**Background**

A rental firm supplies building contractors with tracked load carriers: low, battery-electric machines with a load deck, steered by an operator who walks clear of them. They bring pallets and machinery over rough sites and into finished buildings. Loads slide or tip when the ground slopes, so the deck must level itself. Customers treat the machines hard, and the firm repairs them in its own workshops. It will buy 120 a year. This is a premium product: days in service count for more than the purchase price.

**Goals**

- Carry 3,000 kg, including on a 1,200 x 800 mm pallet. The load's centre may lie 200 mm along and 130 mm across from the deck's middle, and 500 mm above it.
- Keep the load level on ground sloping 12° along and 8° across the direction of travel.
- Travel at 3.5 km/h empty, and climb 12° fully laden at 1 km/h.
- Cover 5 km laden on level ground per charge, and recharge from the mains within 14 hours. An empty battery must not keep the machine out of work.

**Constraints**

- Deck at most 810 mm high for loading.
- At most 2,100 mm long, 1,100 mm wide and 1,400 kg.
- Ground clearance at least 180 mm. Mean ground pressure, laden, at most 80 kPa. No marks on finished floors.
- 48 V supply, 9 kW of installed motor power.
- A fork truck lifts the empty machine from either side, with forks 150 x 50 mm at 620 mm centres.
- Straps of 20 kN must hold the load at the deck's corners.
- A lost control link stops the machine, and no single fault may defeat the emergency stop.
- Rain, mud and knocks are daily conditions. Wearing parts must change without cutting or welding.

The designer's answer:

**What the slope and the off-centre load demand**

The payload weighs 29.4 kN. The design mass is 1,100 kg, but the summed pieces come nearer 1,240 kg, so I take 41.6 kN laden. With 5% rolling resistance, a 12° climb needs 41.6 x (0.208 + 0.049) = 10.7 kN of track pull.

**Decisions**

1. **The deck rises only when it tilts.** A fixed pivot under the deck's middle is simplest. Over the sprockets it would need 565 mm of track, 150 mm of pitch dip, 64 mm of roll dip and 64 mm of deck: 843 mm before any clearance, against 810 allowed. I use two frames folded like a Z. The lift frame hinges on the chassis near the machine's middle and carries the pitch frame at its front end. The deck lies at 730 mm, 732 over its tread ribs, and the frames raise it as far as a tilt needs. Deck pitch is lift angle less pitch angle: 33 less 18 gives 15° one way, 8 less 23 gives 15° the other.

2. **One cylinder size for lift and pitch.** The pitch hinge lies 425 mm ahead of the deck's middle. A load 200 mm aft gives 29.4 x 0.625 = 18.4 kNm, plus about 1 kNm for deck and frame. A 90 mm bore at 210 bar, less 5% for seals, pushes 127 kN. On its shortest lever, 174 mm, that is a good 22.0 kNm. An 80 mm bore would give 17.5 and fail. Before the deck has levelled on a 12° slope the load leans further aft and asks for about 23 kNm, but there the lever is 229 mm and gives 29. Lift needs about 14 kNm at most of its 22.6, but the same cylinder means one spare. Load-holding valves on the barrels lock the deck if a hose bursts.

3. **Roll has its own axis, lengthwise under the deck.** With the deck 8° out of level, the load's centre is 130 + 77 = 207 mm off the axis: 6.1 kNm. A 70 mm cylinder, 150 mm beside the axis, gives 7.6 kNm when pulling. It turns the deck 10° each way.

4. **Hinges are 40 mm chromed pins in PTFE-lined bushes.** They need no grease, and keeper plates hold the pins, so a workshop can draw them. The lift pin comes out through the right track, once that belt, the slide rail under its upper run and the hinge guard are off. Lift arms are 15 mm S355, pitch arms 25 mm, and both cross tubes 101.6 x 16 mm.

5. **Each track has its own geared electric motor.** Hydraulic track motors would share the levelling pump, but would spend battery energy on oil losses all day. The 9 kW divide into 3 kW for each track and 3 kW for the pump. A sprocket turn moves 15 x 72 = 1,080 mm of belt, an effective radius of 172 mm. Two drives at 1,300 Nm pull 15.1 kN, against 10.7 needed, up to 1.3 km/h. At 65 rpm the machine runs at 4.2 km/h. The spring brakes hold 32 x 55 = 1,760 Nm a side, 20 kN together, against 8.7 kN on the slope.

6. **Belts are 250 mm wide, of non-marking rubber.** Over 1,230 mm between the end rollers they give 41.6 / (2 x 0.25 x 1.23) = 68 kPa. Five steel rollers a side run in oil, behind cassette seals and dirt caps. Each unbolts with two M16 screws.

7. **The idler gives way to stones.** A 23 mm wire spring of 458 N/mm, pressed 56 mm, holds 25.6 kN. After 30 mm of recoil it reaches 39 kN and a rod's shoulder stops it. A grease cylinder sets tension and, drained, lets the idler back 35 mm to change a belt.

8. **Track frames bolt to the chassis.** Welding everything together would save pads and screws, but a bent frame would then scrap the chassis. Eight M16 screws and two dowels a side hold each frame. One dowel sits in a slot, so it sets height only.

9. **The battery is one box at the nose.** Two modules of 25.6 V and 163 Ah hold 8.3 kWh. With nose plate and bumper unbolted and its two plugs pulled, the box slides out forward under the lowered deck, and a charged one goes in. Spread through the body, the cells would save length but could not be swapped on site.

10. **Forks pass right through.** Tubes of 180 x 80 x 6 mm in the track frames leave 168 x 68 mm. Raised tunnels continue that height under the body.

**Electrics, cables and hoses**

- Two 70 mm² cables run along the right wall to a contactor, copper bars and three inverters. These stand on an aluminium tray with finned heat sinks. Two filtered fans blow air past motors and sinks.
- The stop has two channels. Each passes the tail button, a relay in the radio receiver and one pole of a relay on the controller board. One feeds contactor and valves; the other enables inverters and brakes.
- Hoses and sensor cables cross the hinges in free loops between the walls, away from the tracks.

**Bought parts**

Belts, track drives, bearings, seals, bushes, cylinders, grease cylinders, pump, valves, battery modules and power electronics. At 120 machines a year, none repays its own development.

**Making**

- Plates and folded sheets: laser cut, then folded, tapped or bored. This needs no tooling, and suits welded frames.
- Tubes and bars: sawn square, so the plates set the angles.
- Pins, rollers, axles and hinge tubes: turned. Roller treads are induction hardened.
- Sprockets and idler discs: laser cut from 450 HB wear steel.
- Hinge and cylinder pin bores: reamed in line after welding, which would pull finished bores out of line. Holes in walls and arms let the reamer through.
- Deck panels: punched and ribbed from 4 mm sheet on a turret press.
- Controller case and lid: laser sintered, as the volume is too small for a mould.
- Weldments: powder coated black, with threads and seats masked.

**Assembly**

1. Weld, ream and coat chassis, track frames, linkage frames and deck.
2. Build idlers and rollers, fit them and the drives to the track frames, and bolt these to the chassis.
3. Fit power pack, charger, valves, fans and the electrical tray.
4. Slide in the battery; fit nose plate, bumper and plugs.
5. Pin in the lift cylinder, lift frame and pitch frame. Lay cables and hoses, and close the rear hood.
6. Lever the belts over the retracted idlers, pin on the deck and screw down its panels.
7. Tension the tracks, bleed the cylinders and prove both stop channels.

**Check against the brief**

- Payload, off-centre: cylinder torque met, 22.0 kNm against 19.4 at pitch. The frames' strength and the stability on slopes are still to be worked out for the worst load position, then tested.
- Pallet: met; deck 1,630 x 920 mm.
- Levelling: met, 15° along and 10° across.
- Speed: met, 4.2 km/h empty. The laden climb at 1.3 km/h is to be tested on real ground.
- Range: to be tested. 41.6 kN x 0.05 x 5 km is 2.9 kWh at the tracks, of 8.3 stored.
- Charging: met, 163 Ah / 15 A = 11 hours. Battery exchange: met with a charged spare; the box, whose hood screws reach 605 mm above the ground, passes under the end rail at 666 mm. A charger for a box outside the machine isn't in the model yet and must be added.
- Loading height: met, 732 mm.
- Length: met, 1,896 mm from key switch to a fully extended idler. Width: met, 982 mm over the shackle lugs.
- Mass: met on the estimate of 1,240 kg; to be weighed.
- Clearance: met, 220 mm. Ground pressure: met, 68 kPa as a mean; an off-centre load raises it locally. Floor marks: to be tested.
- Supply and power: met, 48 V and 3 x 3 kW.
- Forks: met, openings of 168 x 68 mm at 620 mm centres for forks of 150 x 50 mm.
- Straps: met by calculation, also for a strap that pulls straight up with 20 kN. The four lashing plates are 20 mm thick. Beside the slot, 20 kN x 37 mm / 3,470 mm³ = 213 MPa, against a yield of 345. At 15 mm it would be 380 MPa, above yield, and the plate might stay bent; the thicker plates cost under 2 kg in all and 5 mm of room over the tracks. They must spring back straight from a proof load of 20 kN, still to be done.
- Stop: two channels, to be proved on each machine. A lost link opens the receiver's relays in both.
- Rain, mud and knocks: to be tested.
- Workshop repair: met for belts, rollers, sprockets and pins, which all unbolt or draw out. Not met for the guide bars on which the idler yokes slide: they are welded in, and must be screwed on instead.
- Cost: not costed.

**Trade-offs I accept**

- No fixed stop can mark the limit of two joints that move together. Cylinder sensors, checked against the lift encoder and tilt sensors, must halt the deck short of the hoods. Whether they still do so with one sensor failed stays open, and has to be settled before release.
- A laden spot turn needs about 41.6 x 1.23 / 4 = 12.8 kNm times the grip. Rated torque, less rolling resistance, gives (15.1 - 2.1) / 2 x 0.73 = 4.7 kNm, enough for a grip of 0.37. On rougher ground the drives use peak torque, or the operator takes a wider arc.
- Large sheets don't fit the tumbler, so their edges are brushed by hand.

design.py (build123d, millimetres) builds the pieces and their assembly, and ends with product, the parts list, where each made piece names the folder of its shop programs. Its other words: bodies: what moves as one, the first standing still; joins: how the copies of a body hold; joints: a tree, each at 0 in the pose drawn; stops: copies that meet at the end of a range; loops: pins that close a linkage; couples: gears, screws, belts and cables; springs: their two ends; order: each copy with the way it comes from, and how far; show: about six seconds of the product at work; carries: the load of its use; yearly: how many are made in a year; spec: the ratings, loads, sizes and flows of such a product; drives: what moves each axis; tools: tool points with their payload; harnesses: wires and cables with their ends, holds and runs, cut to length. Part 1 of 4:

FILE: design.py
"""Tracked self-levelling load carrier, 3,000 kg, battery electric. x forward, the sprockets at the rear."""
import math

from build123d import *
from build123d.topology import SkipClean


X, Y, Z = Vector(1, 0, 0), Vector(0, 1, 0), Vector(0, 0, 1)
SIDES = (-1, 1)  # right, left
CUT = Mode.SUBTRACT
CLEAR = {3: 3.4, 4: 4.5, 5: 5.5, 6: 6.6, 8: 9, 10: 11, 12: 13.5, 16: 17.5}  # ISO 273, medium
COARSE = {3: 0.5, 4: 0.7, 5: 0.8, 6: 1, 8: 1.25, 10: 1.5, 12: 1.75, 16: 2, 20: 2.5}
EDGE_BREAK = 0.25  # on cut edges that a hand meets

# Rubber track and its wheels
TRACK_Y, TRACK_W, LINKS, FIRST_LINK = 365, 250, 57, 32
BELT_T, CORD, LUG_H, LUG_STAGGER = 17, 9, 20, 15  # the cords lie CORD under the inner face
HORN_H, HORN_GAP, HORN_Y = 25, 30, 38
CORE_D, CORE_SUNK = 26, 5  # the steel cores that the sprocket drives
ROLLER_D, ROLLER_W, ROLLER_WAIST, ROLLER_GAP, ROLLER_ROOT = 150, 140, 86, 84, 3  # the waist clears the horns when the treads sink into the rubber
ROLLER_X = (-615, -300, 15, 330, 615)
ROLLER_Z = LUG_H + BELT_T + ROLLER_D / 2
SPROCKET, SPROCKET_R, TEETH, TIP_R = (-722, 365), 163, 15, 175
IDLER, IDLER_R = (755, 340), 138
WHEEL_T = 25
IDLER_DISC_R = IDLER_R + CORE_SUNK - CORE_D / 2
IDLER_HOLES, IDLER_HOLE_D, IDLER_HOLE_R = 6, 44, 88
IDLER_HUB_D, IDLER_HUB_W, IDLER_FLANGE_D, IDLER_PCD = 80, 96, 116, 98
BEARING_BORE, BEARING_D, BEARING_W, SEAT_DEPTH = 30, 62, 16, 26  # NJ 206 C3, as both rings sit tight
SEAT_D, JOURNAL_D = BEARING_D - 0.02, BEARING_BORE + 0.01  # N7 and k5
END_FLOAT = 0.5  # of each wheel on its opposed bearings: the axle's shoulders stand this much further apart than the seats' floors
SEAL_BORE, SEAL_W, AXLE_D = 40, 10, 36  # cassette seal 40 x 62 x 10
DIRT_CAP_D, DIRT_CAP_T, DIRT_CAP_GAP = 78, 6, 1  # stands off the wheel's face
SLEEVE_L = SEAT_DEPTH + DIRT_CAP_GAP - BEARING_W - END_FLOAT / 2
OIL_PLUG_D, OIL_PLUG_L, OIL_PLUG_PITCH, IDLER_PLUG_Z = 8, 8, 1, 17.5  # DIN 906 M8 x 1: each wheel runs in gear oil

# Track frame, y from the middle of its track
CHEEK_T, CHEEK_OUT, CHEEK_TOP, CHEEK_BEND = 8, 85, 412, 10
CHEEK_IN, DOUBLER_T = CHEEK_OUT - CHEEK_T, 10
CHEEK_REAR, CHEEK_FRONT, CHEEK_LOW, LOBE_Z = -535, 795, 116, 70
RIDGE_X, RIDGE_W = (-530, 600), 80
POCKET_X, POCKET_Z, POCKET = (-444, 176), 213, (180, 80, 6, 206)  # tube: width, height, wall, length
OUTRIGGER_X, OUTRIGGER_Z, OUTRIGGER = (-390, 350), 328, (160, 120, 8, 62)
PAD, PAD_BOLTS, DOWEL_D = (240, 140, 18), (200, 80), 12  # faced, tapped and reamed on the welded frame
VALVE_COVER, VALVE_COVER_AT, VALVE_COVER_SCREWS = (140, 68, 3), (193, 368), ((-55, 20), (55, -20))
SHACKLE_X, SHACKLE_Y, SHACKLE_Z = (-513, 378), 107, 402
RAIL_X, RAIL_L, RAIL_T, RAIL_SCREWS = 20, 420, 20, 370
RAM_X, SPRING_X, SPRING_L, SPRING_FREE = 62, 245, 290, 346
SPRING_D, SPRING_WIRE, SPRING_COILS = 115, 23, 8  # 25.6 kN of preload, 39 kN at the stop; the drive's peak torque puts 24.8 on the idler
# The spring is hot coiled, tempered, ground and preset: 760 MPa at the stop, of about 820 that EN 13906-1 allows
CROSSHEAD_X, YOKE_T, YOKE_H, YOKE_Y, YOKE_SCREWS = SPRING_X + SPRING_L, 20, 60, 65, 34
RECOIL, RAM_BACK, RAM_OUT, ROD_HOLE = 30, 35, 25, 25  # RAM_OUT takes up 1.1% of the track's length
GUIDE, GUIDE_X = (20, 20, 320), 635
TIE_X, TIE_Z = (RAM_X, 470), 268
HUB_D, HUB_PCD, HUB_SCREWS = 190, 220, 9  # the track drive's turning flange
SPIGOT_D, SPIGOT_L, SPIGOT_PCD, SPIGOT_SCREWS, DRIVE_PLATE_T = 180, 20, 212, 8, 25  # its fixed flange
GEAR_RATIO = 55

# Chassis
BODY_Y, WALL_T, BELLY_Z, BELLY_T, BELLY_BEND = 200, 8, 220, 8, 8
BODY_IN, FLOOR_Z = BODY_Y - WALL_T, BELLY_Z + BELLY_T
TAIL_X, WALL_REAR, NOSE_X, HOOD_Z, HOOD_T, HOOD_CHAMFER = -905, -866, 884, 602, 2, 40
SHEET_T = 3
BELLY_LINE = [(WALL_REAR, 292), (-810, BELLY_Z), (830, BELLY_Z), (NOSE_X, 274), (NOSE_X, 412)]
BELLY_LIP, NOSE_FOOT, NOSE_BOLT, NOSE_BOLT_Y = [(818.7, BELLY_Z), (855, 256.3)], (838, 228), (849, 239), (-165, -55, 55, 165)  # the lip ends below the battery's floor
TUNNEL_W, TUNNEL_T, TUNNEL_BEND = POCKET[0], POCKET[2], 8  # forks pass under the body from pocket to pocket
TUNNEL_OUT, TUNNEL_TOP = TUNNEL_W / 2 + TUNNEL_T, POCKET_Z + POCKET[1] / 2
MOTOR_SLEEVE = (245, 5, 51)  # tube: diameter, wall, length
SLEEVE_SEAL = (250, 232, 6)  # the sleeve squeezes it by a third
BULKHEAD_X, BULKHEAD_T, HOOD_FRONT, FRONT_BULKHEAD_X = -365, 6, -322, 504
RIB_X = 278
BEAM_X, BEAM = -85, (80, 80, 6, 2 * BODY_IN)
TAB = (36, 54, 8)
GUARD_X, GUARD_Z, GUARD_RISE = (-270, 110), (425, 628), 20
GUARD_SCREWS = [(x, z) for x in (GUARD_X[0] + 10, GUARD_X[1] - 10) for z in (445, 510)]
PANEL_Y, PANEL_Z, SWITCH_Z, INLET_Z, PANEL_HOLE = 155, (300, 560), 520, 345, 22.3  # IEC 60947 panel holes
SWITCH_Y = (-80, 0, 70, 125)  # stop button, key, horn and aerial
FLASHER, FLASHER_Z = (108, 30), 503
HOOD_NOTCH = (-356, 60)  # its left front corner gives way to the roll cylinder
HOOD_SCREWS = [(-826, -150), (-826, 150), (-335, -140), (-335, 40)]
BUMPER_T, BUMPER_LOW, BUMPER_EAR = 6, (70, 362), (160, 452)

# Levelling linkage, drawn lowered; x and z of its pins
LIFT, PITCH, ROLL_Z = (-95, 465), (425, 560), 675
LIFT_RANGE, PITCH_RANGE, ROLL_RANGE = 35, 30, 10
LIFT_POSE = 2
LIFT_TUBE, PITCH_TUBE, CROSS_TUBE_D, CROSS_TUBE_WALL = (435, 415), (-45, 560), 101.6, 16
ARM_T, PITCH_ARM_T, LIFT_ARM_Y, PITCH_ARM_Y = 15, 25, 140, 108  # inner faces
LIFT_HINGE_L, PITCH_HINGE_L, HINGE_TUBE_D, HINGE_TUBE_BORE = 336, 278, 75, 42
ENCODER_BORE, ENCODER_W = 74, 10  # the turned ends of the hinge tubes
PIN_D, BUSH_D, BUSH_L, ROLL_BOSS_D = 40, 44, 50, 64  # wrapped bush ISO 3547 40 x 44 x 50
KEEPER, KEEPER_SUNK, KEEPER_SCREWS = (30, 76, 8), 6, 48
KEEPER_X = PIN_D / 2 - KEEPER_SUNK + KEEPER[0] / 2
SLOT_FLOOR, SLOT = PIN_D / 2 - KEEPER_SUNK - 0.1, (-0.2, KEEPER[2] + 0.2)
LUG_T, LUG_REACH, EYE_D, EYE_W, FOOT_W = 12, 130, 30, 35, 104
REAMER_HOLE = 38  # in line with each cylinder pin, through the plates beside its lugs
CYLINDER_Y, LIFT_FOOT = 54, (8, 272)
LIFT_LUG_TURN, FOOT_LUG_TURN, PITCH_LUG_TURN = 145, -115, -5
SADDLE_X, SADDLE_T = (-150, 199), 20
ROLL_X, ROLL_FOOT, ROLL_ARM = -206.5, (140, 360), 150
BIG_CYLINDER = dict(bore=90, rod=45, stroke=135, closed=386, foot=FOOT_W)
ROLL_CYLINDER = dict(bore=70, rod=35, stroke=60, closed=285, foot=EYE_W)

# Deck, drawn lowered
DECK_L, DECK_W, DECK_TOP, TOP_T, TUBE, TUBE_WALL = 1630, 800, 730, 4, 60, 4
DECK_IN = DECK_L / 2 - TUBE
TUBE_Z = DECK_TOP - TOP_T - TUBE / 2
DECK_BEAM_Y, DECK_BEAM_WALL, DECK_CROSS_X = 235, 5, 585
STUB_L = DECK_W / 2 - DECK_BEAM_Y - TUBE / 2
RAIL_HOLE_D, SIDE_HOLE_PITCH, END_HOLE_PITCH, SIDE_RAIL_L = 25, 167, 95, 1500
CRUSH_TUBE = (20, 3.5, TUBE)  # round each bolt of a side rail; it bears on a nut plate flush with the stub's end
UNDER_RAIL, UNDER_RAIL_X = (40, 40, 4, 450), 560
FORK_GAP, EYE_GAP, FOOT_GAP = BUSH_L + 2, EYE_W + 2, FOOT_W + 2
DECK_WEB_X = [ROLL_X - (EYE_GAP + LUG_T) / 2] + [x + s * (FORK_GAP + LUG_T) / 2 for x in SADDLE_X for s in SIDES]
JOIST, JOIST_X, SEAM_BAR = (8, 50), 410, (40, 8, 260)  # flat bars under the panels
SLOT_DOUBLER, STRAP_SLOT, STRAP_SLOT_Y = (216, 240, 6), (70, 24), 330
LASHING_W, LASHING_T = 100, 20  # for a strap of 20 kN
CENTRE_L, TREAD_L, PANEL_W = 500, 556, DECK_W + 2 * (TUBE - 2 * TUBE_WALL)  # the panels lie on the side and end rails
TREAD_X = (CENTRE_L + TREAD_L) / 2 + 1
TREAD_PITCH, TREAD_COUNT, TREAD_RIB = 45, (12, 20), (26, 5, 2)  # rib: length, width and height of its top
TREAD_SCREWS = [(k * TREAD_PITCH, s * 5 * TREAD_PITCH) for k in (-5, 0, 4) for s in SIDES]
CENTRE_SCREWS = [(s * x, y) for s in SIDES for x, y in TREAD_SCREWS[:2]]
DOUBLER_SCREWS = [(a * x, b * y) for x, y in ((45, 105), (68, 40), (96, 40)) for a in SIDES for b in SIDES]
CORNER_SLOT = (75, 10)

# Battery pack
PACK_X, PACK_Y, PACK_Z, SHELF_Z, BROW_X = (552, 858), 187, (266, 600), 508, 800
SLOPE, NOSE_IN, NOSE_LOW = 37, 81, 430
NOSE_Y = (NOSE_IN + PACK_Y) / 2
MODULE, MODULE_Y, POLE_X, POLE_Y, POLE_Z = (300, 174, 230), 88, 760, (40, 136), 512
MODULE_SCREWS = [(s * MODULE_Y, z) for s in SIDES for z in (310, 400)]
PACK_SCREWS = [(575, z) for z in (310, 470)]
LID_SCREWS = [(x, s * 130) for x in (575, 778) for s in SIDES]
HANDLE_SPAN, HANDLE_Z, LINK_PITCH, LIFTING_EYE_T, LIFTING_EYE_Z = 130, 522, 80, 6, 562  # a second eye on the back takes the other sling
DISPLAY, DISPLAY_WINDOW, DISPLAY_SCREWS, DISPLAY_DOWN = (96, 44), (64, 30), 82, 72
BMS_Y, BMS_Z, NOSE_LEAD_Z = -128, 552, 540
PLUG, PLUG_X, PLUG_Z = (33, 70, 108), 532, 449  # SB350, and where its cables leave it
PACK_TAB, PACK_TAB_AT = (64, 50, 8), [(s * 60, 335) for s in SIDES]

# Electrics under the rear hood
TRAY_X, TRAY_Y, TRAY_Z, TRAY_T = (-846, -368), 186, 470, 5
TRAY_FIXINGS = HOOD_SCREWS[:2] + [(-386, s * 150) for s in SIDES]
INVERTER_X, INVERTER_Y, INVERTER_FEET = -480, (-75, 30, 135), (138, 84)  # right track, pump, left track
CONTACTOR_Y, PLUS_X, MINUS_X, BATTERY_X, POST_Z = -157, -496, -462, -428, 526
SINK, SINK_BASE, FIN_T, FIN_PITCH, FINS = (150, 99, 35), 8, 3, 12, 9  # one under each inverter
BAR_COVER_X, BAR_COVER_Y, BAR_COVER_T, COVER_PILLAR_L = (-570, -384), 172, 2, 80
COVER_PILLARS = [(-562, -127), (-562, 82.5), (-392, -60), (-392, 120)]
BOX_X, BOX_Y, BOX_FEET = -760, 146, 84  # converter on the right, receiver on the left
BOARD, BOARD_X, BOARD_PEGS, BOARD_Z = (96, 190, 1.6), -768, (40, 176), TRAY_Z + 9
PUMP_X, PUMP_Z, PUMP_FEET, PUMP_FOOT_T, CHARGER_X, CHARGER_FEET = POCKET_X[0], 325, (40, 76), 10, -594, 206
VALVE_Y, VALVE_Z, VALVE_SCREWS = 10, 320, (150, 110)
JUNCTION_AT, CHASSIS_TILT_AT, DECK_TILT_AT, SENSOR_FEET, JUNCTION_FEET = (72, 528), (140, 300), (-120, 680), 56, 90
CLIP_D, CLIP_AT = 25, [(380, 268), (130, 272), (-85, 335), (-255, 400)]
SMALL_CLIP_D, SMALL_CLIP_AT, SENSOR_CLIP_Y = 5, (-35, 520), (-108, -32)
HOSE_D, HOSE_CLIP_Y, TRUNK_SCREW, EARTH_SCREW, MAINS_SCREW = 10, (-1, 49), (-490, 545), (-835, 438), (-760, 15)
READER_X, GROMMET_AT, GROMMET = LIFT[0] - 66, (-146, 535), (50, 42)
FILLER_AT, FILLER_D, FEED_Y, FEED_Z = (-115, 392), 40, 20, 410
FAN_AT, FILTER_T = [(s * 92, 385) for s in SIDES], 12  # the air goes in at the tail, past the motors and heat sinks, and out through the bulkhead: all below the tray
AIR_OUTLETS = [(y, z) for y in (-99, -33, 33, 99) for z in (440, 455)] + [(y, z) for y in (75, 140) for z in (395, 410, 425)] + [(140, z) for z in (350, 365, 380)]
FAN_S, FAN_T, FAN_P, FAN_HOLE, FAN_FL, FAN_BORE, FAN_HUB, FAN_BLADES, FAN_ARM = 120, 38, 105, 4.3, 5, 116, 50, 7, 4


# Shapes that the pieces share

def toward(start, length, angle):
    return (start[0] + length * math.cos(math.radians(angle)), start[1] + length * math.sin(math.radians(angle)))


def grid(pitches, middle=(0, 0)):
    return [(middle[0] + a * pitches[0] / 2, middle[1] + b * pitches[1] / 2) for a in SIDES for b in SIDES]


def ring(pcd, count, first=0):
    return [toward((0, 0), pcd / 2, first + 360 * k / count) for k in range(count)]


def chained(parts):
    """A wire through points and three-point arcs, joined by lines."""
    edges = []
    for part, following in zip(parts, parts[1:] + parts[:1]):
        if len(part) == 3:
            edges.append(Edge.make_three_point_arc(*part))
        if (following[0] - part[-1]).length > 1e-6:
            edges.append(Edge.make_line(part[-1], following[0]))
    return Wire(edges)


def outline(corners):
    """A face through corners (u, v) or (u, v, radius)."""
    if sum(a[0] * b[1] - a[1] * b[0] for a, b in zip(corners, corners[1:] + corners[:1])) < 0:
        corners = corners[::-1]
    points, parts = [Vector(c[0], c[1]) for c in corners], []
    for k, (corner, p) in enumerate(zip(corners, points)):
        if len(corner) < 3:
            parts.append([p])
            continue
        a, b = (points[k - 1] - p).normalized(), (points[(k + 1) % len(points)] - p).normalized()
        half = math.acos(a.dot(b)) / 2
        run = corner[2] / math.tan(half)
        parts.append([p + a * run, p + (a + b).normalized() * corner[2] * (1 / math.sin(half) - 1), p + b * run])
    return Face(chained(parts))


def mirrored(half):
    """The corners of an outline that is symmetric about its v axis."""
    return half + [(-c[0], *c[1:]) for c in half[::-1]]


def wraps(wheels):
    """The angles at which a taut band meets and leaves each wheel (u, v, radius), listed anticlockwise."""
    leave = [math.degrees(math.atan2(b[1] - a[1], b[0] - a[0]) - math.acos((a[2] - b[2]) / math.dist(a[:2], b[:2]))) for a, b in zip(wheels, wheels[1:] + wheels[:1])]
    return [(leave[k - 1], leave[k - 1] + (leave[k] - leave[k - 1]) % 360) for k in range(len(wheels))]


def hull(wheels, grow=0):
    """The face inside that band."""
    return Face(chained([[Vector(toward(w, w[2] + grow, angle)) for angle in (a, (a + b) / 2, b)] for w, (a, b) in zip(wheels, wraps(wheels))]))


def folded(line, t, r):
    """The section of a folded sheet: the metal lies left of the line, r is the inner radius."""
    points = [Vector(p) for p in line]
    normals = [Z.cross(b - a).normalized() for a, b in zip(points, points[1:])]
    near, far = [], []
    for p, a, b in zip(points, normals[:1] + normals, normals + normals[-1:]):
        q, turn = p + (a + b) * (t / (1 + a.dot(b))), a.cross(b).Z
        radii = [(), ()] if abs(turn) < 1e-9 else [(r + t,), (r,)][::1 if turn > 0 else -1]
        near.append((p.X, p.Y, *radii[0]))
        far.append((q.X, q.Y, *radii[1]))
    return outline(near + far[::-1])


def flange(plane, a, b, angle, corners, t, r):
    """Folds a flap down from the edge a to b of a sheet that lies under the plane, left of that edge.
    Gives the bend with its flap, and the flap's plane: u from the middle of the edge, v away from it."""
    a, b = plane.from_local_coords(a), plane.from_local_coords(b)
    axis = Axis(a - plane.z_dir * (r + t), b - a)
    edge = Face(Wire.make_polygon([a, b, b - plane.z_dir * t, a - plane.z_dir * t]))
    normal = plane.z_dir.rotate(Axis((0, 0, 0), b - a), angle)
    flap = Plane((a + b) / 2 + (normal - plane.z_dir) * (r + t), a - b, normal)
    return [Solid.revolve(edge, angle, axis), Solid.extrude(flap * outline(corners), normal * -t)], flap


def block(xs, ys, zs):
    return Solid.make_box(abs(xs[1] - xs[0]), abs(ys[1] - ys[0]), abs(zs[1] - zs[0]), Plane((min(xs), min(ys), min(zs))))


def rods(d, length, way, points):
    return [Solid.make_cylinder(d / 2, length, Plane(p, z_dir=way)) for p in points]


def turned(profile):
    """A piece of revolution about z, from corners (r, z)."""
    with BuildPart() as piece:
        with BuildSketch(Plane.XZ):
            add(outline(profile))
        revolve(axis=Axis.Z)
    return piece.part


def both_ends(half):
    return half + [(c[0], -c[1], *c[2:]) for c in half[::-1]]


def sleeve(d, bore, z0, z1):
    return turned([(bore / 2, z0), (d / 2, z0), (d / 2, z1), (bore / 2, z1)])


def plate(plane, shape, t, holes=()):
    """A flat piece, half of it on each side of the plane; holes: (diameter, centres)."""
    with BuildPart() as piece:
        with BuildSketch(plane):
            add(shape)
            for d, centres in holes:
                with Locations(*centres):
                    Circle(d / 2, mode=CUT)
        extrude(amount=t / 2, both=True)
    return piece.part


def brushed(blank, out):
    """A sheet piece too large for the tumbler, with the cut edges of its outside broken; its main face looks toward out."""
    with BuildPart() as piece:
        add(blank)
        faces = piece.faces()
        outside = [max(faces, key=lambda face: face.area * face.normal_at().dot(out))]
        for face in outside:  # on over each bend
            outside += [other for other in faces if other not in outside
                        and any(other.normal_at(edge @ 0.5).dot(face.normal_at(edge @ 0.5)) > 0.999 for edge in set(face.edges()) & set(other.edges()))]
        edges = [edge for face in outside for edge in face.edges()]
        # holes and the short edges in the bends' reliefs are drawn square
        rims = [(edge, face.normal_at()) for face in outside if face.geom_type == GeomType.PLANE
                for edge in face.edges() if edges.count(edge) == 1 and edge.length > 5 and not edge.is_closed]
        bevel = outline(ring(2 * EDGE_BREAK, 4))
        add([Solid.sweep(Plane(edge @ 0, normal, edge % 0) * bevel, edge) for edge, normal in rims], mode=CUT)
    return piece.part


def box_tube(w, h, wall, length):
    """Hollow section EN 10219 along z, w along x."""
    with BuildPart() as tube:
        with BuildSketch():
            RectangleRounded(w, h, 2 * wall)
            RectangleRounded(w - 2 * wall, h - 2 * wall, wall, mode=CUT)
        extrude(amount=length / 2, both=True)
    return tube.part


def round_tube(d, wall, length):
    return sleeve(d, d - 2 * wall, -length / 2, length / 2)


# Standard parts

def make_hex_bolt(d, length):
    flats, high = {8: (13, 5.3), 10: (16, 6.4), 12: (18, 7.5), 16: (24, 10)}[d]
    with BuildPart() as bolt:
        with BuildSketch():
            RegularPolygon(flats / 2, 6, major_radius=False)
        extrude(amount=high)
        add(turned([(0, 0), (0.6 * flats, 0), (0.6 * flats, 0.82 * high), (0.47 * flats, high), (0, high)]), mode=Mode.INTERSECT)
        add(rods(d, length, -Z, [(0, 0, 0)]))
    return bolt.part


def socket_screw(profile, key, top, depth):
    with BuildPart() as screw:
        add(turned(profile))
        with BuildSketch(Plane.XY.offset(top)):
            RegularPolygon(key / 2, 6, major_radius=False)
        extrude(amount=-depth, mode=CUT)
    return screw.part


def make_cap_screw(d, length):
    head, key = {4: (7, 3), 5: (8.5, 4), 6: (10, 5), 8: (13, 6), 10: (16, 8), 12: (18, 10)}[d]
    return socket_screw([(0, -length), (d / 2, -length), (d / 2, 0), (head / 2, 0), (head / 2, 0.9 * d), (head / 2 - 0.1 * d, d), (0, d)], key, d, 0.55 * d)


def make_button_screw(d, length):
    head, key = {3: (5.7, 2), 6: (10.5, 4), 8: (14, 5)}[d]
    return socket_screw([(0, -length), (d / 2, -length), (d / 2, 0), (head / 2, 0), (head / 2, 0.1 * d), (0.42 * head, 0.33 * d), (0.42 * d, 0.55 * d), (0, 0.55 * d)], key, 0.55 * d, 0.35 * d)


def make_earth_screw():
    """M6 with a captive toothed washer."""
    with BuildPart() as screw:
        add(Pos(0, 0, 1) * make_button_screw(6, 8))
        add(rods(11, 1, Z, [(0, 0, 0)]))
    return screw.part


def make_sunk_screw(d, length):
    return socket_screw([(0, -length), (d / 2, -length), (d / 2, -0.62 * d), (1.12 * d, 0), (0, 0)], 0.6 * d, 0, 0.4 * d)


def make_tapping_screw(d, length):
    return turned([(0, -length), (0.1 * d, -length), (d / 2, 0.8 * d - length), (d / 2, 0), (0.95 * d, 0), (0.95 * d, 0.48 * d), (0.64 * d, 0.83 * d), (0, 0.83 * d)])


def make_nut(d, flats, high):
    with BuildPart() as nut:
        with BuildSketch():
            RegularPolygon(flats / 2, 6, major_radius=False)
            Circle(d / 2, mode=CUT)
        extrude(amount=high)
    return nut.part


def make_lock_nut(d, flats, high, collar):
    with BuildPart() as nut:
        add(make_nut(d, flats, high))
        add(turned([(d / 2, high), (0.47 * flats, high), (0.4 * flats, high + collar), (d / 2, high + collar)]))
    return nut.part


CLINCH_HOLE = 8.7


def make_clinch_nut():
    return turned([(3, -0.9), (CLINCH_HOLE / 2, -0.9), (CLINCH_HOLE / 2, 0), (5.5, 0), (5.5, 4), (3, 4)])


def make_dowel():
    r = DOWEL_D / 2
    return turned([(0, 0), (r - 1.2, 0), (r, 1.2), (r, 22.8), (r - 1.2, 24), (0, 24)])


def make_bearing_inner():
    return sleeve(41, BEARING_BORE, 0, BEARING_W)


def make_bearing_outer():
    r = BEARING_D / 2
    return turned([(20.6, 0.5), (26, 0.5), (26, 0), (r, 0, 1), (r, BEARING_W, 1), (26, BEARING_W), (26, BEARING_W - 0.5), (20.6, BEARING_W - 0.5)])


def make_shaft_seal():
    """Its lips run inside it, on its own sleeve, behind a labyrinth; drawn as one ring"""
    r, rim = SEAL_BORE / 2, BEARING_D / 2
    return turned([(r, 1), (rim - 4, 1), (rim - 4, 0), (rim - 0.7, 0), (rim, 0.7), (rim, SEAL_W), (rim - 2, SEAL_W), (rim - 2, SEAL_W - 1), (rim - 3, SEAL_W - 1), (rim - 3, SEAL_W), (r, SEAL_W)])


def make_bush():
    r, bore = BUSH_D / 2, PIN_D / 2
    with BuildPart() as bush:
        add(turned([(bore + 0.4, 0), (r - 0.4, 0), (r, 1), (r, BUSH_L - 1), (r - 0.4, BUSH_L), (bore + 0.4, BUSH_L), (bore, BUSH_L - 0.4), (bore, 0.4)]))
        add(block((-0.2, 0.2), (-BUSH_D, 0), (0, BUSH_L)), mode=CUT)  # the joint
    return bush.part


def clip_loop(d):
    """Where the bundle lies in a P-clip, from its screw."""
    return Vector(d / 2 + 10, 0, d / 2 + 2.5)


def make_p_clip(d):
    loop = clip_loop(d)
    with BuildPart() as clip:
        add(block((-7.5, loop.X), (-7.5, 7.5), (0, 2)))
        add(rods(d + 4.6, 15, Y, [loop - Y * 7.5]))
        add(rods(d, 15, Y, [loop - Y * 7.5]) + rods(6.4, 2, Z, [(0, 0, 0)]), mode=CUT)
    return clip.part


def make_grommet(hole, bore, t):
    return turned([(bore / 2, -2, 0.5), (hole / 2 + 2, -2, 0.8), (hole / 2 + 2, 0), (hole / 2, 0), (hole / 2, t), (hole / 2 + 3, t), (hole / 2 + 3, t + 2, 0.8), (bore / 2, t + 2, 0.5)])


RAIL_SLEEVE = (11, 20)


def make_rail_sleeve():
    """Takes a screw's preload off the plastic."""
    r, length = RAIL_SLEEVE[0] / 2 - 0.05, RAIL_SLEEVE[1]
    return turned([(4.2, 0), (r, 0), (r, length), (8.5, length), (8.5, length + 2), (4.2, length + 2)])


def make_shackle_bow():
    with BuildPart() as bow:
        with BuildLine(Plane.XZ) as path:
            leg = Line((-16, 0), (-16, -12))
            neck = JernArc(leg @ 1, leg % 1, 14, -42)
            belly = JernArc(neck @ 1, neck % 1, -(neck @ 1).X / math.cos(math.radians(42)), 264)
            back = JernArc(belly @ 1, belly % 1, 14, -42)
            Line(back @ 1, (16, 0))
        with BuildSketch():
            with Locations((-16, 0)):
                Circle(5)
        sweep(path=path.line)
        add(rods(24, 12, X, [(-22, 0, 0), (10, 0, 0)]))
        add(rods(12, 12, X, [(-22, 0, 0)]) + rods(12.5, 12, X, [(10, 0, 0)]), mode=CUT)
    return bow.part


def make_shackle_pin():
    with BuildPart() as pin:
        add(rods(12, 44, X, [(-22, 0, 0)]) + rods(18, 4, X, [(22, 0, 0)]))
        add(plate(Plane.XY, outline([(26, -7), (41, -7, 6), (41, 7, 6), (26, 7)]), 6, [(5, [(34, 0)])]))
    return pin.part


# Track units

TRACK_WHEELS = [(*SPROCKET, SPROCKET_R), (ROLLER_X[0], ROLLER_Z, ROLLER_D / 2), (ROLLER_X[-1], ROLLER_Z, ROLLER_D / 2), (*IDLER, IDLER_R)]


def track_station(link, shift=0):
    """The place of a link on the track's inner face: x along the track, z outward. Link 0 is the first on the sprocket."""
    spans = []
    for wheel, following, (a, b) in zip(TRACK_WHEELS, TRACK_WHEELS[1:] + TRACK_WHEELS[:1], wraps(TRACK_WHEELS)):
        spans.append((wheel, a, b, math.radians(b - a) * (wheel[2] + CORD), math.dist(toward(wheel, wheel[2], b), toward(following, following[2], b))))
    total = sum(span[3] + span[4] for span in spans)
    run = (link * total / LINKS + FIRST_LINK + shift) % total
    for wheel, a, b, arc, straight in spans:
        if run <= arc + straight:
            angle = a + (b - a) * min(run / arc, 1)
            x, z = toward(toward(wheel, wheel[2], angle), max(run - arc, 0), angle + 90)
            return Pos(x, 0, z) * Rot(0, 90 - angle, 0)
        run -= arc + straight


def make_track():
    edge, gap = TRACK_W / 2, HORN_GAP / 2
    with BuildPart() as lug:  # a cranked tread bar with a sloping shoulder
        with BuildSketch(Plane.XY.offset(BELT_T - 8)):
            add(outline([(-32, gap + 1), (20, gap + 1), (20, 52), (31, 76), (31, edge - 1), (-29, edge - 1), (-22, 76), (-32, 52)]))
        with BuildSketch(Plane.XY.offset(BELT_T + LUG_H)):
            add(outline([(-21, gap + 3), (9, gap + 3), (9, 54), (20, 78), (20, edge - 16), (-16, edge - 16), (-11, 74), (-21, 50)]))
        loft(ruled=True)
    with BuildPart() as core:  # a steel core with its two guide horns
        for s in SIDES:
            with BuildSketch(Plane.XY.offset(4)):
                add(outline([(-19, s * (gap + 0.5)), (19, s * (gap + 0.5)), (19, s * HORN_Y), (-19, s * HORN_Y)]))
            with BuildSketch(Plane.XY.offset(-HORN_H)):
                add(outline([(-8, s * (gap + 2)), (8, s * (gap + 2)), (8, s * (HORN_Y - 7)), (-8, s * (HORN_Y - 7))]))
            loft(ruled=True)
        add(rods(CORE_D, HORN_GAP + 10, Y, [(0, -gap - 5, CORE_SUNK)]))
        split(bisect_by=Plane.XY.offset(BELT_T - 3), keep=Keep.BOTTOM)
    with BuildPart() as track:
        with BuildSketch(Plane.XZ.offset(gap), Plane.XZ.offset(-edge)):
            add(hull(TRACK_WHEELS, BELT_T))
            add(hull(TRACK_WHEELS), mode=CUT)
        extrude(amount=edge - gap)
        cores = [track_station(k) * core.part for k in range(LINKS)]
        lugs = [track_station(k, s * LUG_STAGGER) * Rot(0, 0, 90 - 90 * s) * lug.part for k in range(LINKS) for s in SIDES]
        with SkipClean():
            add(cores + lugs, clean=False)
    return track.part


def make_sprocket():
    root = SPROCKET_R + CORE_SUNK - CORE_D / 2 - 0.1
    gap = both_ends([(TIP_R - 1, -21, 6), (root, -10, 15)])
    with BuildPart() as sprocket:
        with BuildSketch():
            add(outline([(*toward(toward((0, 0), r, 360 * k / TEETH), side, 360 * k / TEETH + 90), radius) for k in range(TEETH) for r, side, radius in gap]))
            Circle(HUB_D / 2, mode=CUT)
            with Locations(*ring(HUB_PCD, HUB_SCREWS)):
                Circle(CLEAR[12] / 2, mode=CUT)
        extrude(amount=WHEEL_T / 2, both=True)
    return sprocket.part


def make_idler_disc():
    return plate(Plane.XY, Circle(IDLER_DISC_R), WHEEL_T, [(IDLER_HUB_D, [(0, 0)]), (IDLER_HOLE_D, ring(2 * IDLER_HOLE_R, IDLER_HOLES, 30)), (CLEAR[8], ring(IDLER_PCD, IDLER_HOLES))])


def bearing_bore(half):
    """The seat of a bearing and its seal, from the face inward."""
    r = SEAT_D / 2
    return [(r + 1, half), (r, half - 1), (r, half - SEAT_DEPTH), (r - 4, half - SEAT_DEPTH)]


ROLLER_RIM = [(ROLLER_WAIST / 2, ROLLER_GAP / 2, ROLLER_ROOT), (ROLLER_D / 2, ROLLER_GAP / 2), (ROLLER_D / 2, ROLLER_W / 2 - 3), (ROLLER_D / 2 - 3, ROLLER_W / 2)]
IDLER_HUB_R = IDLER_HUB_D / 2 - 0.03
IDLER_HUB_ENDS = [[(IDLER_FLANGE_D / 2, z), (IDLER_HUB_R, z), (IDLER_HUB_R, IDLER_HUB_W / 2 - 1), (IDLER_HUB_R - 1, IDLER_HUB_W / 2)] for z in (-WHEEL_T / 2, WHEEL_T / 2 + 12)]


def make_roller():
    with BuildPart() as roller:
        add(turned(both_ends(ROLLER_RIM + bearing_bore(ROLLER_W / 2))))
        add(rods(OIL_PLUG_D, ROLLER_D / 2, Y, [(0, 0, 0)]), mode=CUT)
    return roller.part


def idler_hub_blank():
    outer, inner = (end + bearing_bore(IDLER_HUB_W / 2) for end in IDLER_HUB_ENDS)
    with BuildPart() as hub:
        add(turned(outer + [(r, -z) for r, z in inner[::-1]]))
        add(rods(8, 12, -Z, [(*p, -WHEEL_T / 2) for p in ring(IDLER_PCD, IDLER_HOLES)]), mode=CUT)
    return hub.part


def make_idler_hub():
    with BuildPart() as hub:
        add(idler_hub_blank())
        add(rods(OIL_PLUG_D, IDLER_HUB_D, Y, [(0, 0, IDLER_PLUG_Z)]), mode=CUT)
    return hub.part


def axle_end(seat, end):
    r, shoulder = JOURNAL_D / 2, seat + END_FLOAT / 2
    return [(AXLE_D / 2, shoulder), (r, shoulder), (r, end - 1), (r - 1, end)]


ROLLER_SEAT, IDLER_SEAT, AXLE_THREAD = ROLLER_W / 2 - SEAT_DEPTH, IDLER_HUB_W / 2 - SEAT_DEPTH, 44
ROLLER_AXLE_END, IDLER_AXLE_END = axle_end(ROLLER_SEAT, CHEEK_IN), axle_end(IDLER_SEAT, YOKE_Y + YOKE_T / 2)


def make_roller_axle():
    # The welding jig sets the cheeks 0.5 further apart than this is long, and the axle bolts draw them in
    return turned(both_ends(ROLLER_AXLE_END + [(8, CHEEK_IN), (8, CHEEK_IN - AXLE_THREAD), (0, CHEEK_IN - AXLE_THREAD)]))


def make_idler_axle():
    return turned(both_ends(IDLER_AXLE_END + [(0, YOKE_Y + YOKE_T / 2)]))


def collar_end(d, bore, length, edge=1):
    """One end of a turned collar, with a lead-in outside and inside."""
    return [(d / 2, length / 2 - edge), (d / 2 - edge, length / 2)], [(bore / 2 + edge, length / 2), (bore / 2, length / 2 - edge)]


SEAL_SLEEVE_END = collar_end(SEAL_BORE, BEARING_BORE + 0.1, SLEEVE_L, 0.5)
WALL_BOSS_D, WALL_BOSS_L = 65, BODY_IN - LIFT_HINGE_L / 2 - 1
WALL_BOSS_END, ROLL_BOSS_END = collar_end(WALL_BOSS_D, PIN_D, WALL_BOSS_L), collar_end(ROLL_BOSS_D - 0.2, BUSH_D, BUSH_L)


def collar(end):
    return turned(both_ends(end[0] + end[1]))


def make_seal_sleeve():
    return collar(SEAL_SLEEVE_END)


def make_dirt_cap():
    """Stands still on the axle and keeps grit off the seal."""
    return plate(Plane.XY, Circle(DIRT_CAP_D / 2), DIRT_CAP_T, [(BEARING_BORE + 0.2, [(0, 0)])])


def make_oil_plug():
    r = OIL_PLUG_D / 2
    return socket_screw([(0, -OIL_PLUG_L), (r, -OIL_PLUG_L), (r, 0), (0, 0)], 4, 0, 4)


def cheek_left_blank():
    first, last = ROLLER_X[0], ROLLER_X[-1]
    lobes = [c for x in ROLLER_X for c in ((x - 64, CHEEK_LOW, 25), (x - 24, LOBE_Z, 42), (x + 24, LOBE_Z, 42), (x + 64, CHEEK_LOW, 25))]
    rear = [(CHEEK_REAR, CHEEK_TOP + 1), (CHEEK_REAR, 300, 80), (-570, 250, 20), (first - 45, 160, 20), (first - 45, LOBE_Z, 42)]
    front = [(last + 45, LOBE_Z, 42), (last + 45, 165, 50), (700, 214, 20), (CHEEK_FRONT, 255, 30), (CHEEK_FRONT, CHEEK_TOP + 1)]
    with BuildPart() as cheek:
        with BuildSketch(Plane.YZ):
            add(folded([(CHEEK_OUT, 0), (CHEEK_OUT, CHEEK_TOP), (20, CHEEK_TOP)], CHEEK_T, CHEEK_BEND))
        extrude(amount=CHEEK_FRONT + 5, both=True)
        with BuildSketch(Plane.XZ):
            add(outline(rear + lobes[2:-2] + front))
            with Locations(*[(x, ROLLER_Z) for x in ROLLER_X]):
                Circle(CLEAR[16] / 2, mode=CUT)
            with Locations(*[(x, POCKET_Z) for x in POCKET_X]):
                RectangleRounded(POCKET[0] + 0.4, POCKET[1] + 0.4, 2 * POCKET[2], mode=CUT)
            with Locations(VALVE_COVER_AT):
                with Locations((0, -12)):
                    SlotOverall(70, 36, mode=CUT)
                with Locations(*VALVE_COVER_SCREWS):
                    Circle(4, mode=CUT)
        extrude(amount=-2 * CHEEK_OUT, mode=Mode.INTERSECT)
    return cheek.part


def make_cheek_left():
    return brushed(cheek_left_blank(), Y)


def cheek_right_blank():
    with BuildPart() as cheek:
        add(cheek_left_blank())
        mirror(about=Plane.XZ, mode=Mode.REPLACE)
    return cheek.part


def make_cheek_right():
    return brushed(cheek_right_blank(), -Y)


def make_ridge():
    """The retracted idler enters the notch in its front end."""
    shape = outline(both_ends([(RIDGE_X[0], RIDGE_W / 2), (RIDGE_X[1], RIDGE_W / 2, 10), (RIDGE_X[1], 18), (RIDGE_X[1] - 26, 18, 6)]))
    return plate(Plane.XY, shape, CHEEK_T, [(8, [(RAIL_X + s * RAIL_SCREWS / 2, 0) for s in SIDES])])


def make_frame_web():
    """Ties the cheeks together; the front one seats the grease cylinder."""
    top = CHEEK_TOP - CHEEK_T
    shape = outline(mirrored([(CHEEK_IN, 262), (CHEEK_IN, top - 14), (CHEEK_IN - 14, top)]))
    return plate(Plane.YZ, shape, LUG_T, [(30, [(0, IDLER[1])]), (CLEAR[8], [(s * 32, IDLER[1]) for s in SIDES])])


def make_frame_tie():
    """Closes the frame to a box at the front outrigger."""
    return plate(Plane.XY, outline(both_ends([(x, CHEEK_IN) for x in TIE_X])), CHEEK_T)


def make_fork_pocket():
    return box_tube(*POCKET)


def make_outrigger():
    return box_tube(*OUTRIGGER)


def outrigger_pad(t):
    """It is welded on at y = 0; the wall lies toward -y."""
    return plate(Plane.XZ.offset(t / 2), RectangleRounded(*PAD[:2], 10), t, [(16, grid(PAD_BOLTS)), (DOWEL_D, [(0, 0)]), (52, [(s * 44, -15) for s in SIDES])])


def make_outrigger_pad():
    return outrigger_pad(PAD[2])


def drive_plate_blank():
    x, z = SPROCKET
    shape = hull([(x, z, SLEEVE_SEAL[0] / 2), (-500, 274, 12), (-500, 380, 12)])
    return plate(Plane.XZ, shape, DRIVE_PLATE_T, [(SPIGOT_D, [SPROCKET]), (CLEAR[12], [(x + u, z + v) for u, v in ring(SPIGOT_PCD, SPIGOT_SCREWS)])])


def make_drive_plate():
    """It serves both track frames, so either face may look outward."""
    return brushed(brushed(drive_plate_blank(), Y), -Y)


def make_drive_gusset():
    root, deep = OUTRIGGER_X[0] - OUTRIGGER[0] / 2, 31
    return plate(Plane.XY, outline([(-590, 0), (root, 0), (root, deep), (-515, deep), (-590, 10)]), DOUBLER_T)


def make_rear_doubler():
    x, edge, under, tip = ROLLER_X[0], POCKET_X[0] - POCKET[0] / 2 - 1, POCKET_Z - POCKET[1] / 2 - 1, ROLLER_X[1] - 66
    shape = outline([(edge, 250), (-568, 250, 15), (x - 43, 160, 20), (x - 43, LOBE_Z + 2, 40), (x + 23, LOBE_Z + 2, 40), (x + 63, CHEEK_LOW + 2, 20), (tip, CHEEK_LOW + 2, 20), (tip, under), (edge, under, 13)])
    return plate(Plane.XZ, shape, DOUBLER_T, [(CLEAR[16], [(x, ROLLER_Z)])])


def make_front_doubler():
    x = ROLLER_X[-1]
    shape = outline([(x + 43, LOBE_Z + 2, 40), (x + 43, 166, 50), (696, 214, 4), (535, 214, 85), (502, CHEEK_LOW + 4, 5), (x - 65, CHEEK_LOW + 4, 20), (x - 23, LOBE_Z + 2, 40)])
    return plate(Plane.XZ, shape, DOUBLER_T, [(CLEAR[16], [(x, ROLLER_Z)])])


def make_axle_ring():
    return plate(Plane.XZ, Circle(34), DOUBLER_T, [(CLEAR[16], [(0, 0)])])


def make_shackle_lug():
    shape = outline([(CHEEK_OUT, 356), (CHEEK_OUT + 8, 356), (SHACKLE_Y + 19, 392, 15), (SHACKLE_Y + 19, SHACKLE_Z + 19, 19), (CHEEK_OUT, SHACKLE_Z + 19, 19)])
    return plate(Plane.YZ, shape, LUG_T, [(13, [(SHACKLE_Y, SHACKLE_Z)])])


def make_valve_cover():
    return plate(Plane.XZ, RectangleRounded(*VALVE_COVER[:2], 16), VALVE_COVER[2], [(CLEAR[8], VALVE_COVER_SCREWS)])


def make_guide_bar():
    return flat_bar(*GUIDE)


def make_slide_rail():
    """Carries the upper run by its cores, between the horns."""
    end = RAIL_L / 2
    with BuildPart() as rail:
        add(plate(Plane.XZ, outline([(-end, 0), (end, 0), (end, 20), (end - 45, 20, 8), (end - 85, 69, 60), (85 - end, 77, 60), (45 - end, 20, 8), (-end, 20)]), RAIL_T))
        add(rods(*RAIL_SLEEVE, Z, [(s * RAIL_SCREWS / 2, 0, 0) for s in SIDES]), mode=CUT)
    return rail.part


def make_yoke_arm():
    back, h = CROSSHEAD_X + YOKE_T - IDLER[0], YOKE_H / 2
    with BuildPart() as arm:
        add(plate(Plane.XZ, outline([(back, -h), (32, -h, 12), (32, h, 12), (back, h)]), YOKE_T, [(BEARING_BORE, [(0, 0)])]))
        add(rods(10, 26, X, [(back, 0, s * YOKE_SCREWS / 2) for s in SIDES]), mode=CUT)
    return arm.part


def make_crosshead():
    w, h = YOKE_Y + YOKE_T / 2, YOKE_H / 2 - 1
    shape = outline(mirrored([(40, -58, 10), (54, -h, 4), (w, -h), (w, h), (54, h, 4), (40, 58, 10)]))
    return plate(Plane.YZ, shape, YOKE_T, [(ROD_HOLE, [(0, 0)]), (CLEAR[10], grid((2 * YOKE_Y, YOKE_SCREWS)))])


ROD_STOP, ROD_NUT, ROD_THREAD, RELIEF_D, RELIEF_W = SPRING_L - RECOIL, SPRING_L + YOKE_T, 28, 16.4, 6  # DIN 76 reliefs
SPRING_ROD_FRONT = [(17, ROD_STOP), (ROD_HOLE / 2 - 0.1, ROD_STOP), (ROD_HOLE / 2 - 0.1, ROD_NUT), (10, ROD_NUT), (10, ROD_NUT + ROD_THREAD - 2), (8, ROD_NUT + ROD_THREAD)]
SPRING_ROD_BACK = [(8, -ROD_THREAD), (10, 2 - ROD_THREAD), (10, 0), (17, 0)]


def make_spring_rod():
    """Keeps the spring preloaded; its shoulder ends the recoil."""
    with BuildPart() as rod:
        add(turned([(0, -ROD_THREAD)] + SPRING_ROD_BACK + SPRING_ROD_FRONT + [(0, ROD_NUT + ROD_THREAD)]))
        add([sleeve(21, RELIEF_D, z, z + RELIEF_W) for z in (-RELIEF_W, ROD_NUT)], mode=CUT)
    return rod.part


def make_recoil_spring():
    return sleeve(SPRING_D, SPRING_D - 2 * SPRING_WIRE, 0, SPRING_L)


GREASE_PISTON, GREASE_BARREL_L, GREASE_VALVE = (63, 88), 133, 116


def make_grease_barrel():
    floor, gland = GREASE_PISTON[0] - RAM_BACK, GREASE_PISTON[1] + RAM_OUT
    with BuildPart() as barrel:
        add(turned([(0, -10), (14.8, -10), (14.8, 0), (42, 0), (42, 18), (33, 18), (33, GREASE_BARREL_L), (20.05, GREASE_BARREL_L), (20.05, gland), (25, gland), (25, floor), (0, floor)]))
        add(rods(8, 16, Z, [(s * 32, 0, 0) for s in SIDES]), mode=CUT)
        for s in SIDES:  # filling nipple and relief valve, each on a gallery to the floor
            way = Vector(s * 4, 1, 0).normalized()
            add(rods(17, 22, way, [way * 28 + Z * GREASE_VALVE]) + rods(7, 34, way, [way * 28 + Z * GREASE_VALVE]) + rods(12, GREASE_VALVE - floor, Z, [way * 35 + Z * floor]))
    return barrel.part


def make_grease_ram():
    top, (back, front) = SPRING_X - RAM_X, GREASE_PISTON
    return turned([(0, back), (24.95, back), (24.95, front), (20, front), (20, top - 12), (SPRING_D / 2, top - 12), (SPRING_D / 2, top), (10, top), (10, top - 34), (0, top - 34)])


# The bought track drive: z outward from the middle of the track

def make_drive_spindle():
    with BuildPart() as spindle:
        back = -CHEEK_OUT - SPIGOT_L
        add(turned([(12.55, back), (SPIGOT_D / 2 - 1, back), (SPIGOT_D / 2 - 0.03, back + 1), (SPIGOT_D / 2 - 0.03, -CHEEK_OUT), (120, -CHEEK_OUT), (120, -65), (92, -65), (92, -60), (58, -60), (58, -56), (50, -56), (50, 10), (58, 10), (58, 20), (12.55, 20)]))
        add(rods(12, 20, Z, [(*p, -CHEEK_OUT) for p in ring(SPIGOT_PCD, SPIGOT_SCREWS)]), mode=CUT)
    return spindle.part


def make_drive_hub():
    r, seat = HUB_D / 2 - 0.03, -WHEEL_T / 2
    plugs = [(*toward((0, 0), reach, 100), 97) for reach in (0, 30, 60)]
    with BuildPart() as hub:
        add(turned([(0, 101), (83, 101), (83, 98), (87, 98), (87, 103), (r, 103, 4), (r, seat), (122, seat), (122, seat - 20), (r, seat - 20), (r, -58), (89, -58), (89, -52), (75, -52),
                    (75, -25), (70, -25), (70, -21), (75, -21), (75, 20), (78, 20), (78, 88), (0, 88)]))
        add(rods(12, 20, -Z, [(*p, seat) for p in ring(HUB_PCD, HUB_SCREWS)]) + rods(24, 4, Z, plugs), mode=CUT)
        add(rods(19, 5, Z, plugs))
        with BuildSketch(Plane.XY.offset(102)):
            with Locations(*[p[:2] for p in plugs]):
                RegularPolygon(4.6, 6)
        extrude(amount=-5, mode=CUT)
    return hub.part


def make_drive_bearing():
    return sleeve(150, 100.1, 0, 30.9)


def make_drive_face_seal():
    return sleeve(177.8, 158, -60, -52.1)


def make_planet_stage(width):
    """A carrier with three planets, without their teeth"""
    with BuildPart() as stage:
        add(sleeve(130, 27, 0, 8))
        add(rods(62, width, Z, [(*p, 10) for p in ring(90, 3)]) + rods(22, width + 11, Z, [(*p, 0) for p in ring(90, 3)]))
    return stage.part


def make_drive_motor_housing():
    with BuildPart() as housing:
        add(turned([(12.55, -275), (86, -275, 5), (86, -105), (72, -105), (72, -263), (12.55, -263)]))
        with BuildSketch(Plane.XY.offset(-235)):  # cooling ribs
            with PolarLocations(86, 24):
                Rectangle(14, 12)
        extrude(amount=110, mode=CUT)
    return housing.part


def make_drive_stator():
    return turned([(45.5, -235), (50, -235), (50, -255, 6), (68, -255, 6), (68, -235), (72, -235), (72, -135), (68, -135), (68, -115, 6), (50, -115, 6), (50, -135), (45.5, -135)])


def make_drive_rotor():
    return turned([(0, -335), (12.5, -335), (12.5, -262.8), (17, -262.8), (17, -235), (45, -235), (45, -135), (17, -135), (17, -105.2), (12.5, -105.2), (12.5, 87), (0, 87)])


def make_drive_brake():
    return turned([(12.6, -325), (74, -325, 4), (74, -295), (66, -295), (66, -285), (74, -285), (74, -275), (12.6, -275)])


def make_drive_encoder():
    return turned([(0, -345), (30, -345, 3), (30, -325), (13, -325), (13, -337), (0, -337)])


# Chassis

def belly_plate(line, drains):
    """Lies between the walls."""
    with BuildPart() as belly:
        with BuildSketch(Plane.XZ):
            add(folded(line, BELLY_T, BELLY_BEND))
        extrude(amount=BODY_IN, both=True)
        add(rods(16, BELLY_T, Z, [(x, 0, BELLY_Z) for x in drains]), mode=CUT)
    return belly.part


def belly_blank():
    with BuildPart() as belly:
        add(belly_plate([(POCKET_X[0] + TUNNEL_OUT, BELLY_Z), (POCKET_X[1] - TUNNEL_OUT, BELLY_Z)], [-220]))
        with BuildSketch(Plane.XY.offset(BELLY_Z)):  # lets mud out
            with Locations((LIFT_FOOT[0], 105)):
                RectangleRounded(52, 136, 8)
        extrude(amount=BELLY_T, mode=CUT)
    return belly.part


def make_belly():
    return brushed(belly_blank(), -Z)


def rear_belly_blank():
    with BuildPart() as belly:
        add(belly_plate(BELLY_LINE[:2] + [(POCKET_X[0] - TUNNEL_OUT, BELLY_Z)], [-700]))
        add(rods(5, BELLY_T, Z, [(CHARGER_X, s * CHARGER_FEET / 2, BELLY_Z) for s in SIDES]) + rods(6, BELLY_T, Z, [(*MAINS_SCREW, BELLY_Z)]), mode=CUT)
    return belly.part


def make_rear_belly():
    return brushed(rear_belly_blank(), -Z)


NOSE_WAY = (X - Z).normalized()
NOSE_BOLTS = [Vector(NOSE_BOLT[0], y, NOSE_BOLT[1]) for y in NOSE_BOLT_Y]


def front_belly_blank():
    with BuildPart() as belly:
        add(belly_plate([(POCKET_X[1] + TUNNEL_OUT, BELLY_Z)] + BELLY_LIP, [400, 680]))
        add(rods(8, BELLY_T, Z, [(*p, BELLY_Z) for p in PACK_RAIL_SCREWS]) + rods(8, 3 * BELLY_T, -NOSE_WAY, NOSE_BOLTS), mode=CUT)
    return belly.part


def make_front_belly():
    return brushed(front_belly_blank(), -Z)

def nose_plate_blank():
    """With this and the bumper unbolted, the battery slides out forward under the lowered deck."""
    with BuildPart() as nose:
        with BuildSketch(Plane.XZ):
            add(folded([NOSE_FOOT] + BELLY_LINE[3:], BELLY_T, BELLY_BEND))
        extrude(amount=BODY_IN - 1, both=True)
        add(rods(CLEAR[8], BELLY_T, -NOSE_WAY, NOSE_BOLTS) + rods(CLEAR[10], BELLY_T, -X, [(NOSE_X, s * BUMPER_LOW[0], BUMPER_LOW[1]) for s in SIDES]), mode=CUT)
    return nose.part


def make_nose_plate():
    return brushed(nose_plate_blank(), X)


def fork_tunnel_blank():
    """The power pack stands on the rear one."""
    with BuildPart() as tunnel:
        with BuildSketch(Plane.XZ):
            add(folded(mirrored([(TUNNEL_OUT, BELLY_Z), (TUNNEL_OUT, TUNNEL_TOP)]), TUNNEL_T, TUNNEL_BEND))
        extrude(amount=BODY_IN, both=True)
        add(rods(8, TUNNEL_T, -Z, [(*p, TUNNEL_TOP) for p in grid(PUMP_FEET)]), mode=CUT)
    return tunnel.part


def make_fork_tunnel():
    return brushed(fork_tunnel_blank(), -Z)


PACK_RAIL_SCREWS = grid((200, 260), (685, 0))
WALL_BOLTS = [p for x in OUTRIGGER_X for p in grid(PAD_BOLTS, (x, OUTRIGGER_Z))]


def keeper_holes(pin, angle):
    return [toward(toward(pin, KEEPER_X, angle), s * KEEPER_SCREWS / 2, angle + 90) for s in SIDES]


CLIP_TURNS = (90, 90, 90, 20)  # the way from each clip's bundle to its screw
CLIP_SCREWS = [toward(p, clip_loop(CLIP_D).X, a) for p, a in zip(CLIP_AT, CLIP_TURNS)]
READER_SCREWS = [(READER_X, LIFT[1] + s * 22) for s in SIDES]


def make_wall():
    top = [(NOSE_X, 470, 10), (850, 500, 10), (560, 500, 10), (525, 532, 10), (-290, 532, 10), (-315, 555, 10), (WALL_REAR, 555)]
    bends = [(*p, BELLY_BEND + BELLY_T) for p in BELLY_LINE[1:4]]
    tunnels = [(x + u, *rest) for x in POCKET_X for u, *rest in mirrored([(-TUNNEL_W / 2, BELLY_Z), (-TUNNEL_W / 2, TUNNEL_TOP - TUNNEL_T, TUNNEL_BEND)])]
    holes = [(MOTOR_SLEEVE[0] - 2 * MOTOR_SLEEVE[1], [SPROCKET]), (CLEAR[16], WALL_BOLTS), (DOWEL_D, [(OUTRIGGER_X[0], OUTRIGGER_Z)]), (PIN_D, [LIFT]), (REAMER_HOLE, [LIFT_FOOT]),
             (8, keeper_holes(LIFT, 0)), (6, GUARD_SCREWS + CLIP_SCREWS + [TRUNK_SCREW, EARTH_SCREW]), (5, READER_SCREWS)]
    with BuildPart() as wall:
        add(plate(Plane.XZ, outline(BELLY_LINE[:1] + bends[:1] + tunnels + bends[1:] + top), WALL_T, holes))
        with BuildSketch(Plane.XZ):  # the front dowel sets the height only
            with Locations((OUTRIGGER_X[1], OUTRIGGER_Z)):
                SlotOverall(DOWEL_D + 8, DOWEL_D + 0.25)
        extrude(amount=WALL_T, both=True, mode=CUT)
    return wall.part


def make_motor_sleeve():
    return round_tube(*MOTOR_SLEEVE)


def make_sleeve_seal():
    return plate(Plane.XY, Circle(SLEEVE_SEAL[0] / 2), SLEEVE_SEAL[2], [(SLEEVE_SEAL[1], [(0, 0)])])


def make_floor_beam():
    with BuildPart() as beam:
        add(box_tube(*BEAM))
        add(rods(6, BEAM[2], Y, [(0, -BEAM[1] / 2, y) for y in HOSE_CLIP_Y + SENSOR_CLIP_Y]), mode=CUT)
    return beam.part


def make_wall_boss():
    return collar(WALL_BOSS_END)


def make_floor_lug():
    back, front, top = BEAM_X + BEAM[0] / 2, POCKET_X[1] - TUNNEL_OUT, FLOOR_Z + BEAM[1]
    return plate(Plane.XZ, outline([(back, FLOOR_Z), (front, FLOOR_Z), (front, FLOOR_Z + 12), (30, top, 30), (back, top)]), LUG_T, [(EYE_D, [LIFT_FOOT])])


def make_wall_tab():
    """Its tapped hole is the origin; the wall lies toward +y."""
    root = BODY_IN - TRAY_FIXINGS[1][1]
    return plate(Plane.XY, outline(mirrored([(TAB[0] / 2, root - TAB[1], 10), (TAB[0] / 2, root)])), TAB[2], [(8, [(0, 0)])])


def sensor_feet(at, upright, span=SENSOR_FEET):
    return [toward(at, s * span / 2, 90 * upright) for s in SIDES]


BULKHEAD_SENSOR_SCREWS = sensor_feet(JUNCTION_AT, True, JUNCTION_FEET) + sensor_feet(CHASSIS_TILT_AT, False)


def make_rear_bulkhead():
    top = HOOD_Z - HOOD_T
    shoulder = BODY_Y - HOOD_CHAMFER
    with BuildPart() as bulkhead:
        with BuildSketch(Plane.XZ.offset(shoulder)):
            add(folded([(HOOD_FRONT, top), (BULKHEAD_X, top), (BULKHEAD_X, TUNNEL_TOP)], BULKHEAD_T, BULKHEAD_T))
        extrude(amount=-shoulder - HOOD_NOTCH[1])
        with BuildSketch(Plane.YZ.offset(BULKHEAD_X)):
            add(outline(mirrored([(BODY_IN, TUNNEL_TOP), (BODY_IN, 555), (shoulder, 585)])))
        extrude(amount=BULKHEAD_T)
        with BuildSketch(Plane.YZ.offset(BULKHEAD_X)):
            with Locations((0, FEED_Z - 15)):
                RectangleRounded(70, 70, 8)
            with Locations(FILLER_AT):
                Circle(FILLER_D / 2 + 2)
            with Locations(*AIR_OUTLETS):
                SlotOverall(56, 10)
            with Locations(GROMMET_AT):
                Circle(GROMMET[0] / 2)
            with Locations(JUNCTION_AT):
                Circle(10)
            with Locations(*grid(VALVE_SCREWS, (VALVE_Y, VALVE_Z))):
                Circle(3)
            with Locations(*BULKHEAD_SENSOR_SCREWS):
                Circle(2.5)
        extrude(amount=BULKHEAD_T, mode=CUT)
        add(rods(6, BULKHEAD_T, -Z, [(*p, top) for p in HOOD_SCREWS[2:]]), mode=CUT)
    return bulkhead.part


def make_front_bulkhead():
    """The battery's tongues enter its slots, and the cables pass through the notch at its right corner."""
    with BuildPart() as bulkhead:
        with BuildSketch(Plane.YZ):
            add(outline([(-135, FLOOR_Z), (BODY_IN, FLOOR_Z), (BODY_IN, 420), (160, 380, 30), (-160, 380, 30), (-BODY_IN, 420), (-BODY_IN, 310), (-135, 310, 20)]))
            with Locations(*PACK_TAB_AT):
                Rectangle(PACK_TAB[1] + 0.6, PACK_TAB[2] + 0.6, mode=CUT)
        extrude(amount=WALL_T / 2, both=True)
    return bulkhead.part


def make_bay_rib():
    """Takes the front outriggers' moment across the floor; the battery cables pass through its notch."""
    horn = [(BODY_IN, 400), (165, 400, 8), (161, 350, 20)]
    top = horn + [(115, 296, 30), (-60, 296, 60)] + mirrored(horn)[len(horn):]
    return plate(Plane.YZ, outline([(-148, FLOOR_Z), (BODY_IN, FLOOR_Z)] + top + [(-BODY_IN, 295), (-148, 295, 16)]), LUG_T)


WING_X = TAIL_X + BODY_IN - PANEL_Y
FLASHER_AT = [Plane(((TAIL_X + WING_X) / 2, s * (PANEL_Y + BODY_IN) / 2, FLASHER_Z), Z, (-1, s, 0)) for s in SIDES]
FLASHER_SCREWS = [(s * (FLASHER[0] / 2 - 8), 0) for s in SIDES]
INLET_SCREWS = [(s * 25, 0) for s in SIDES]
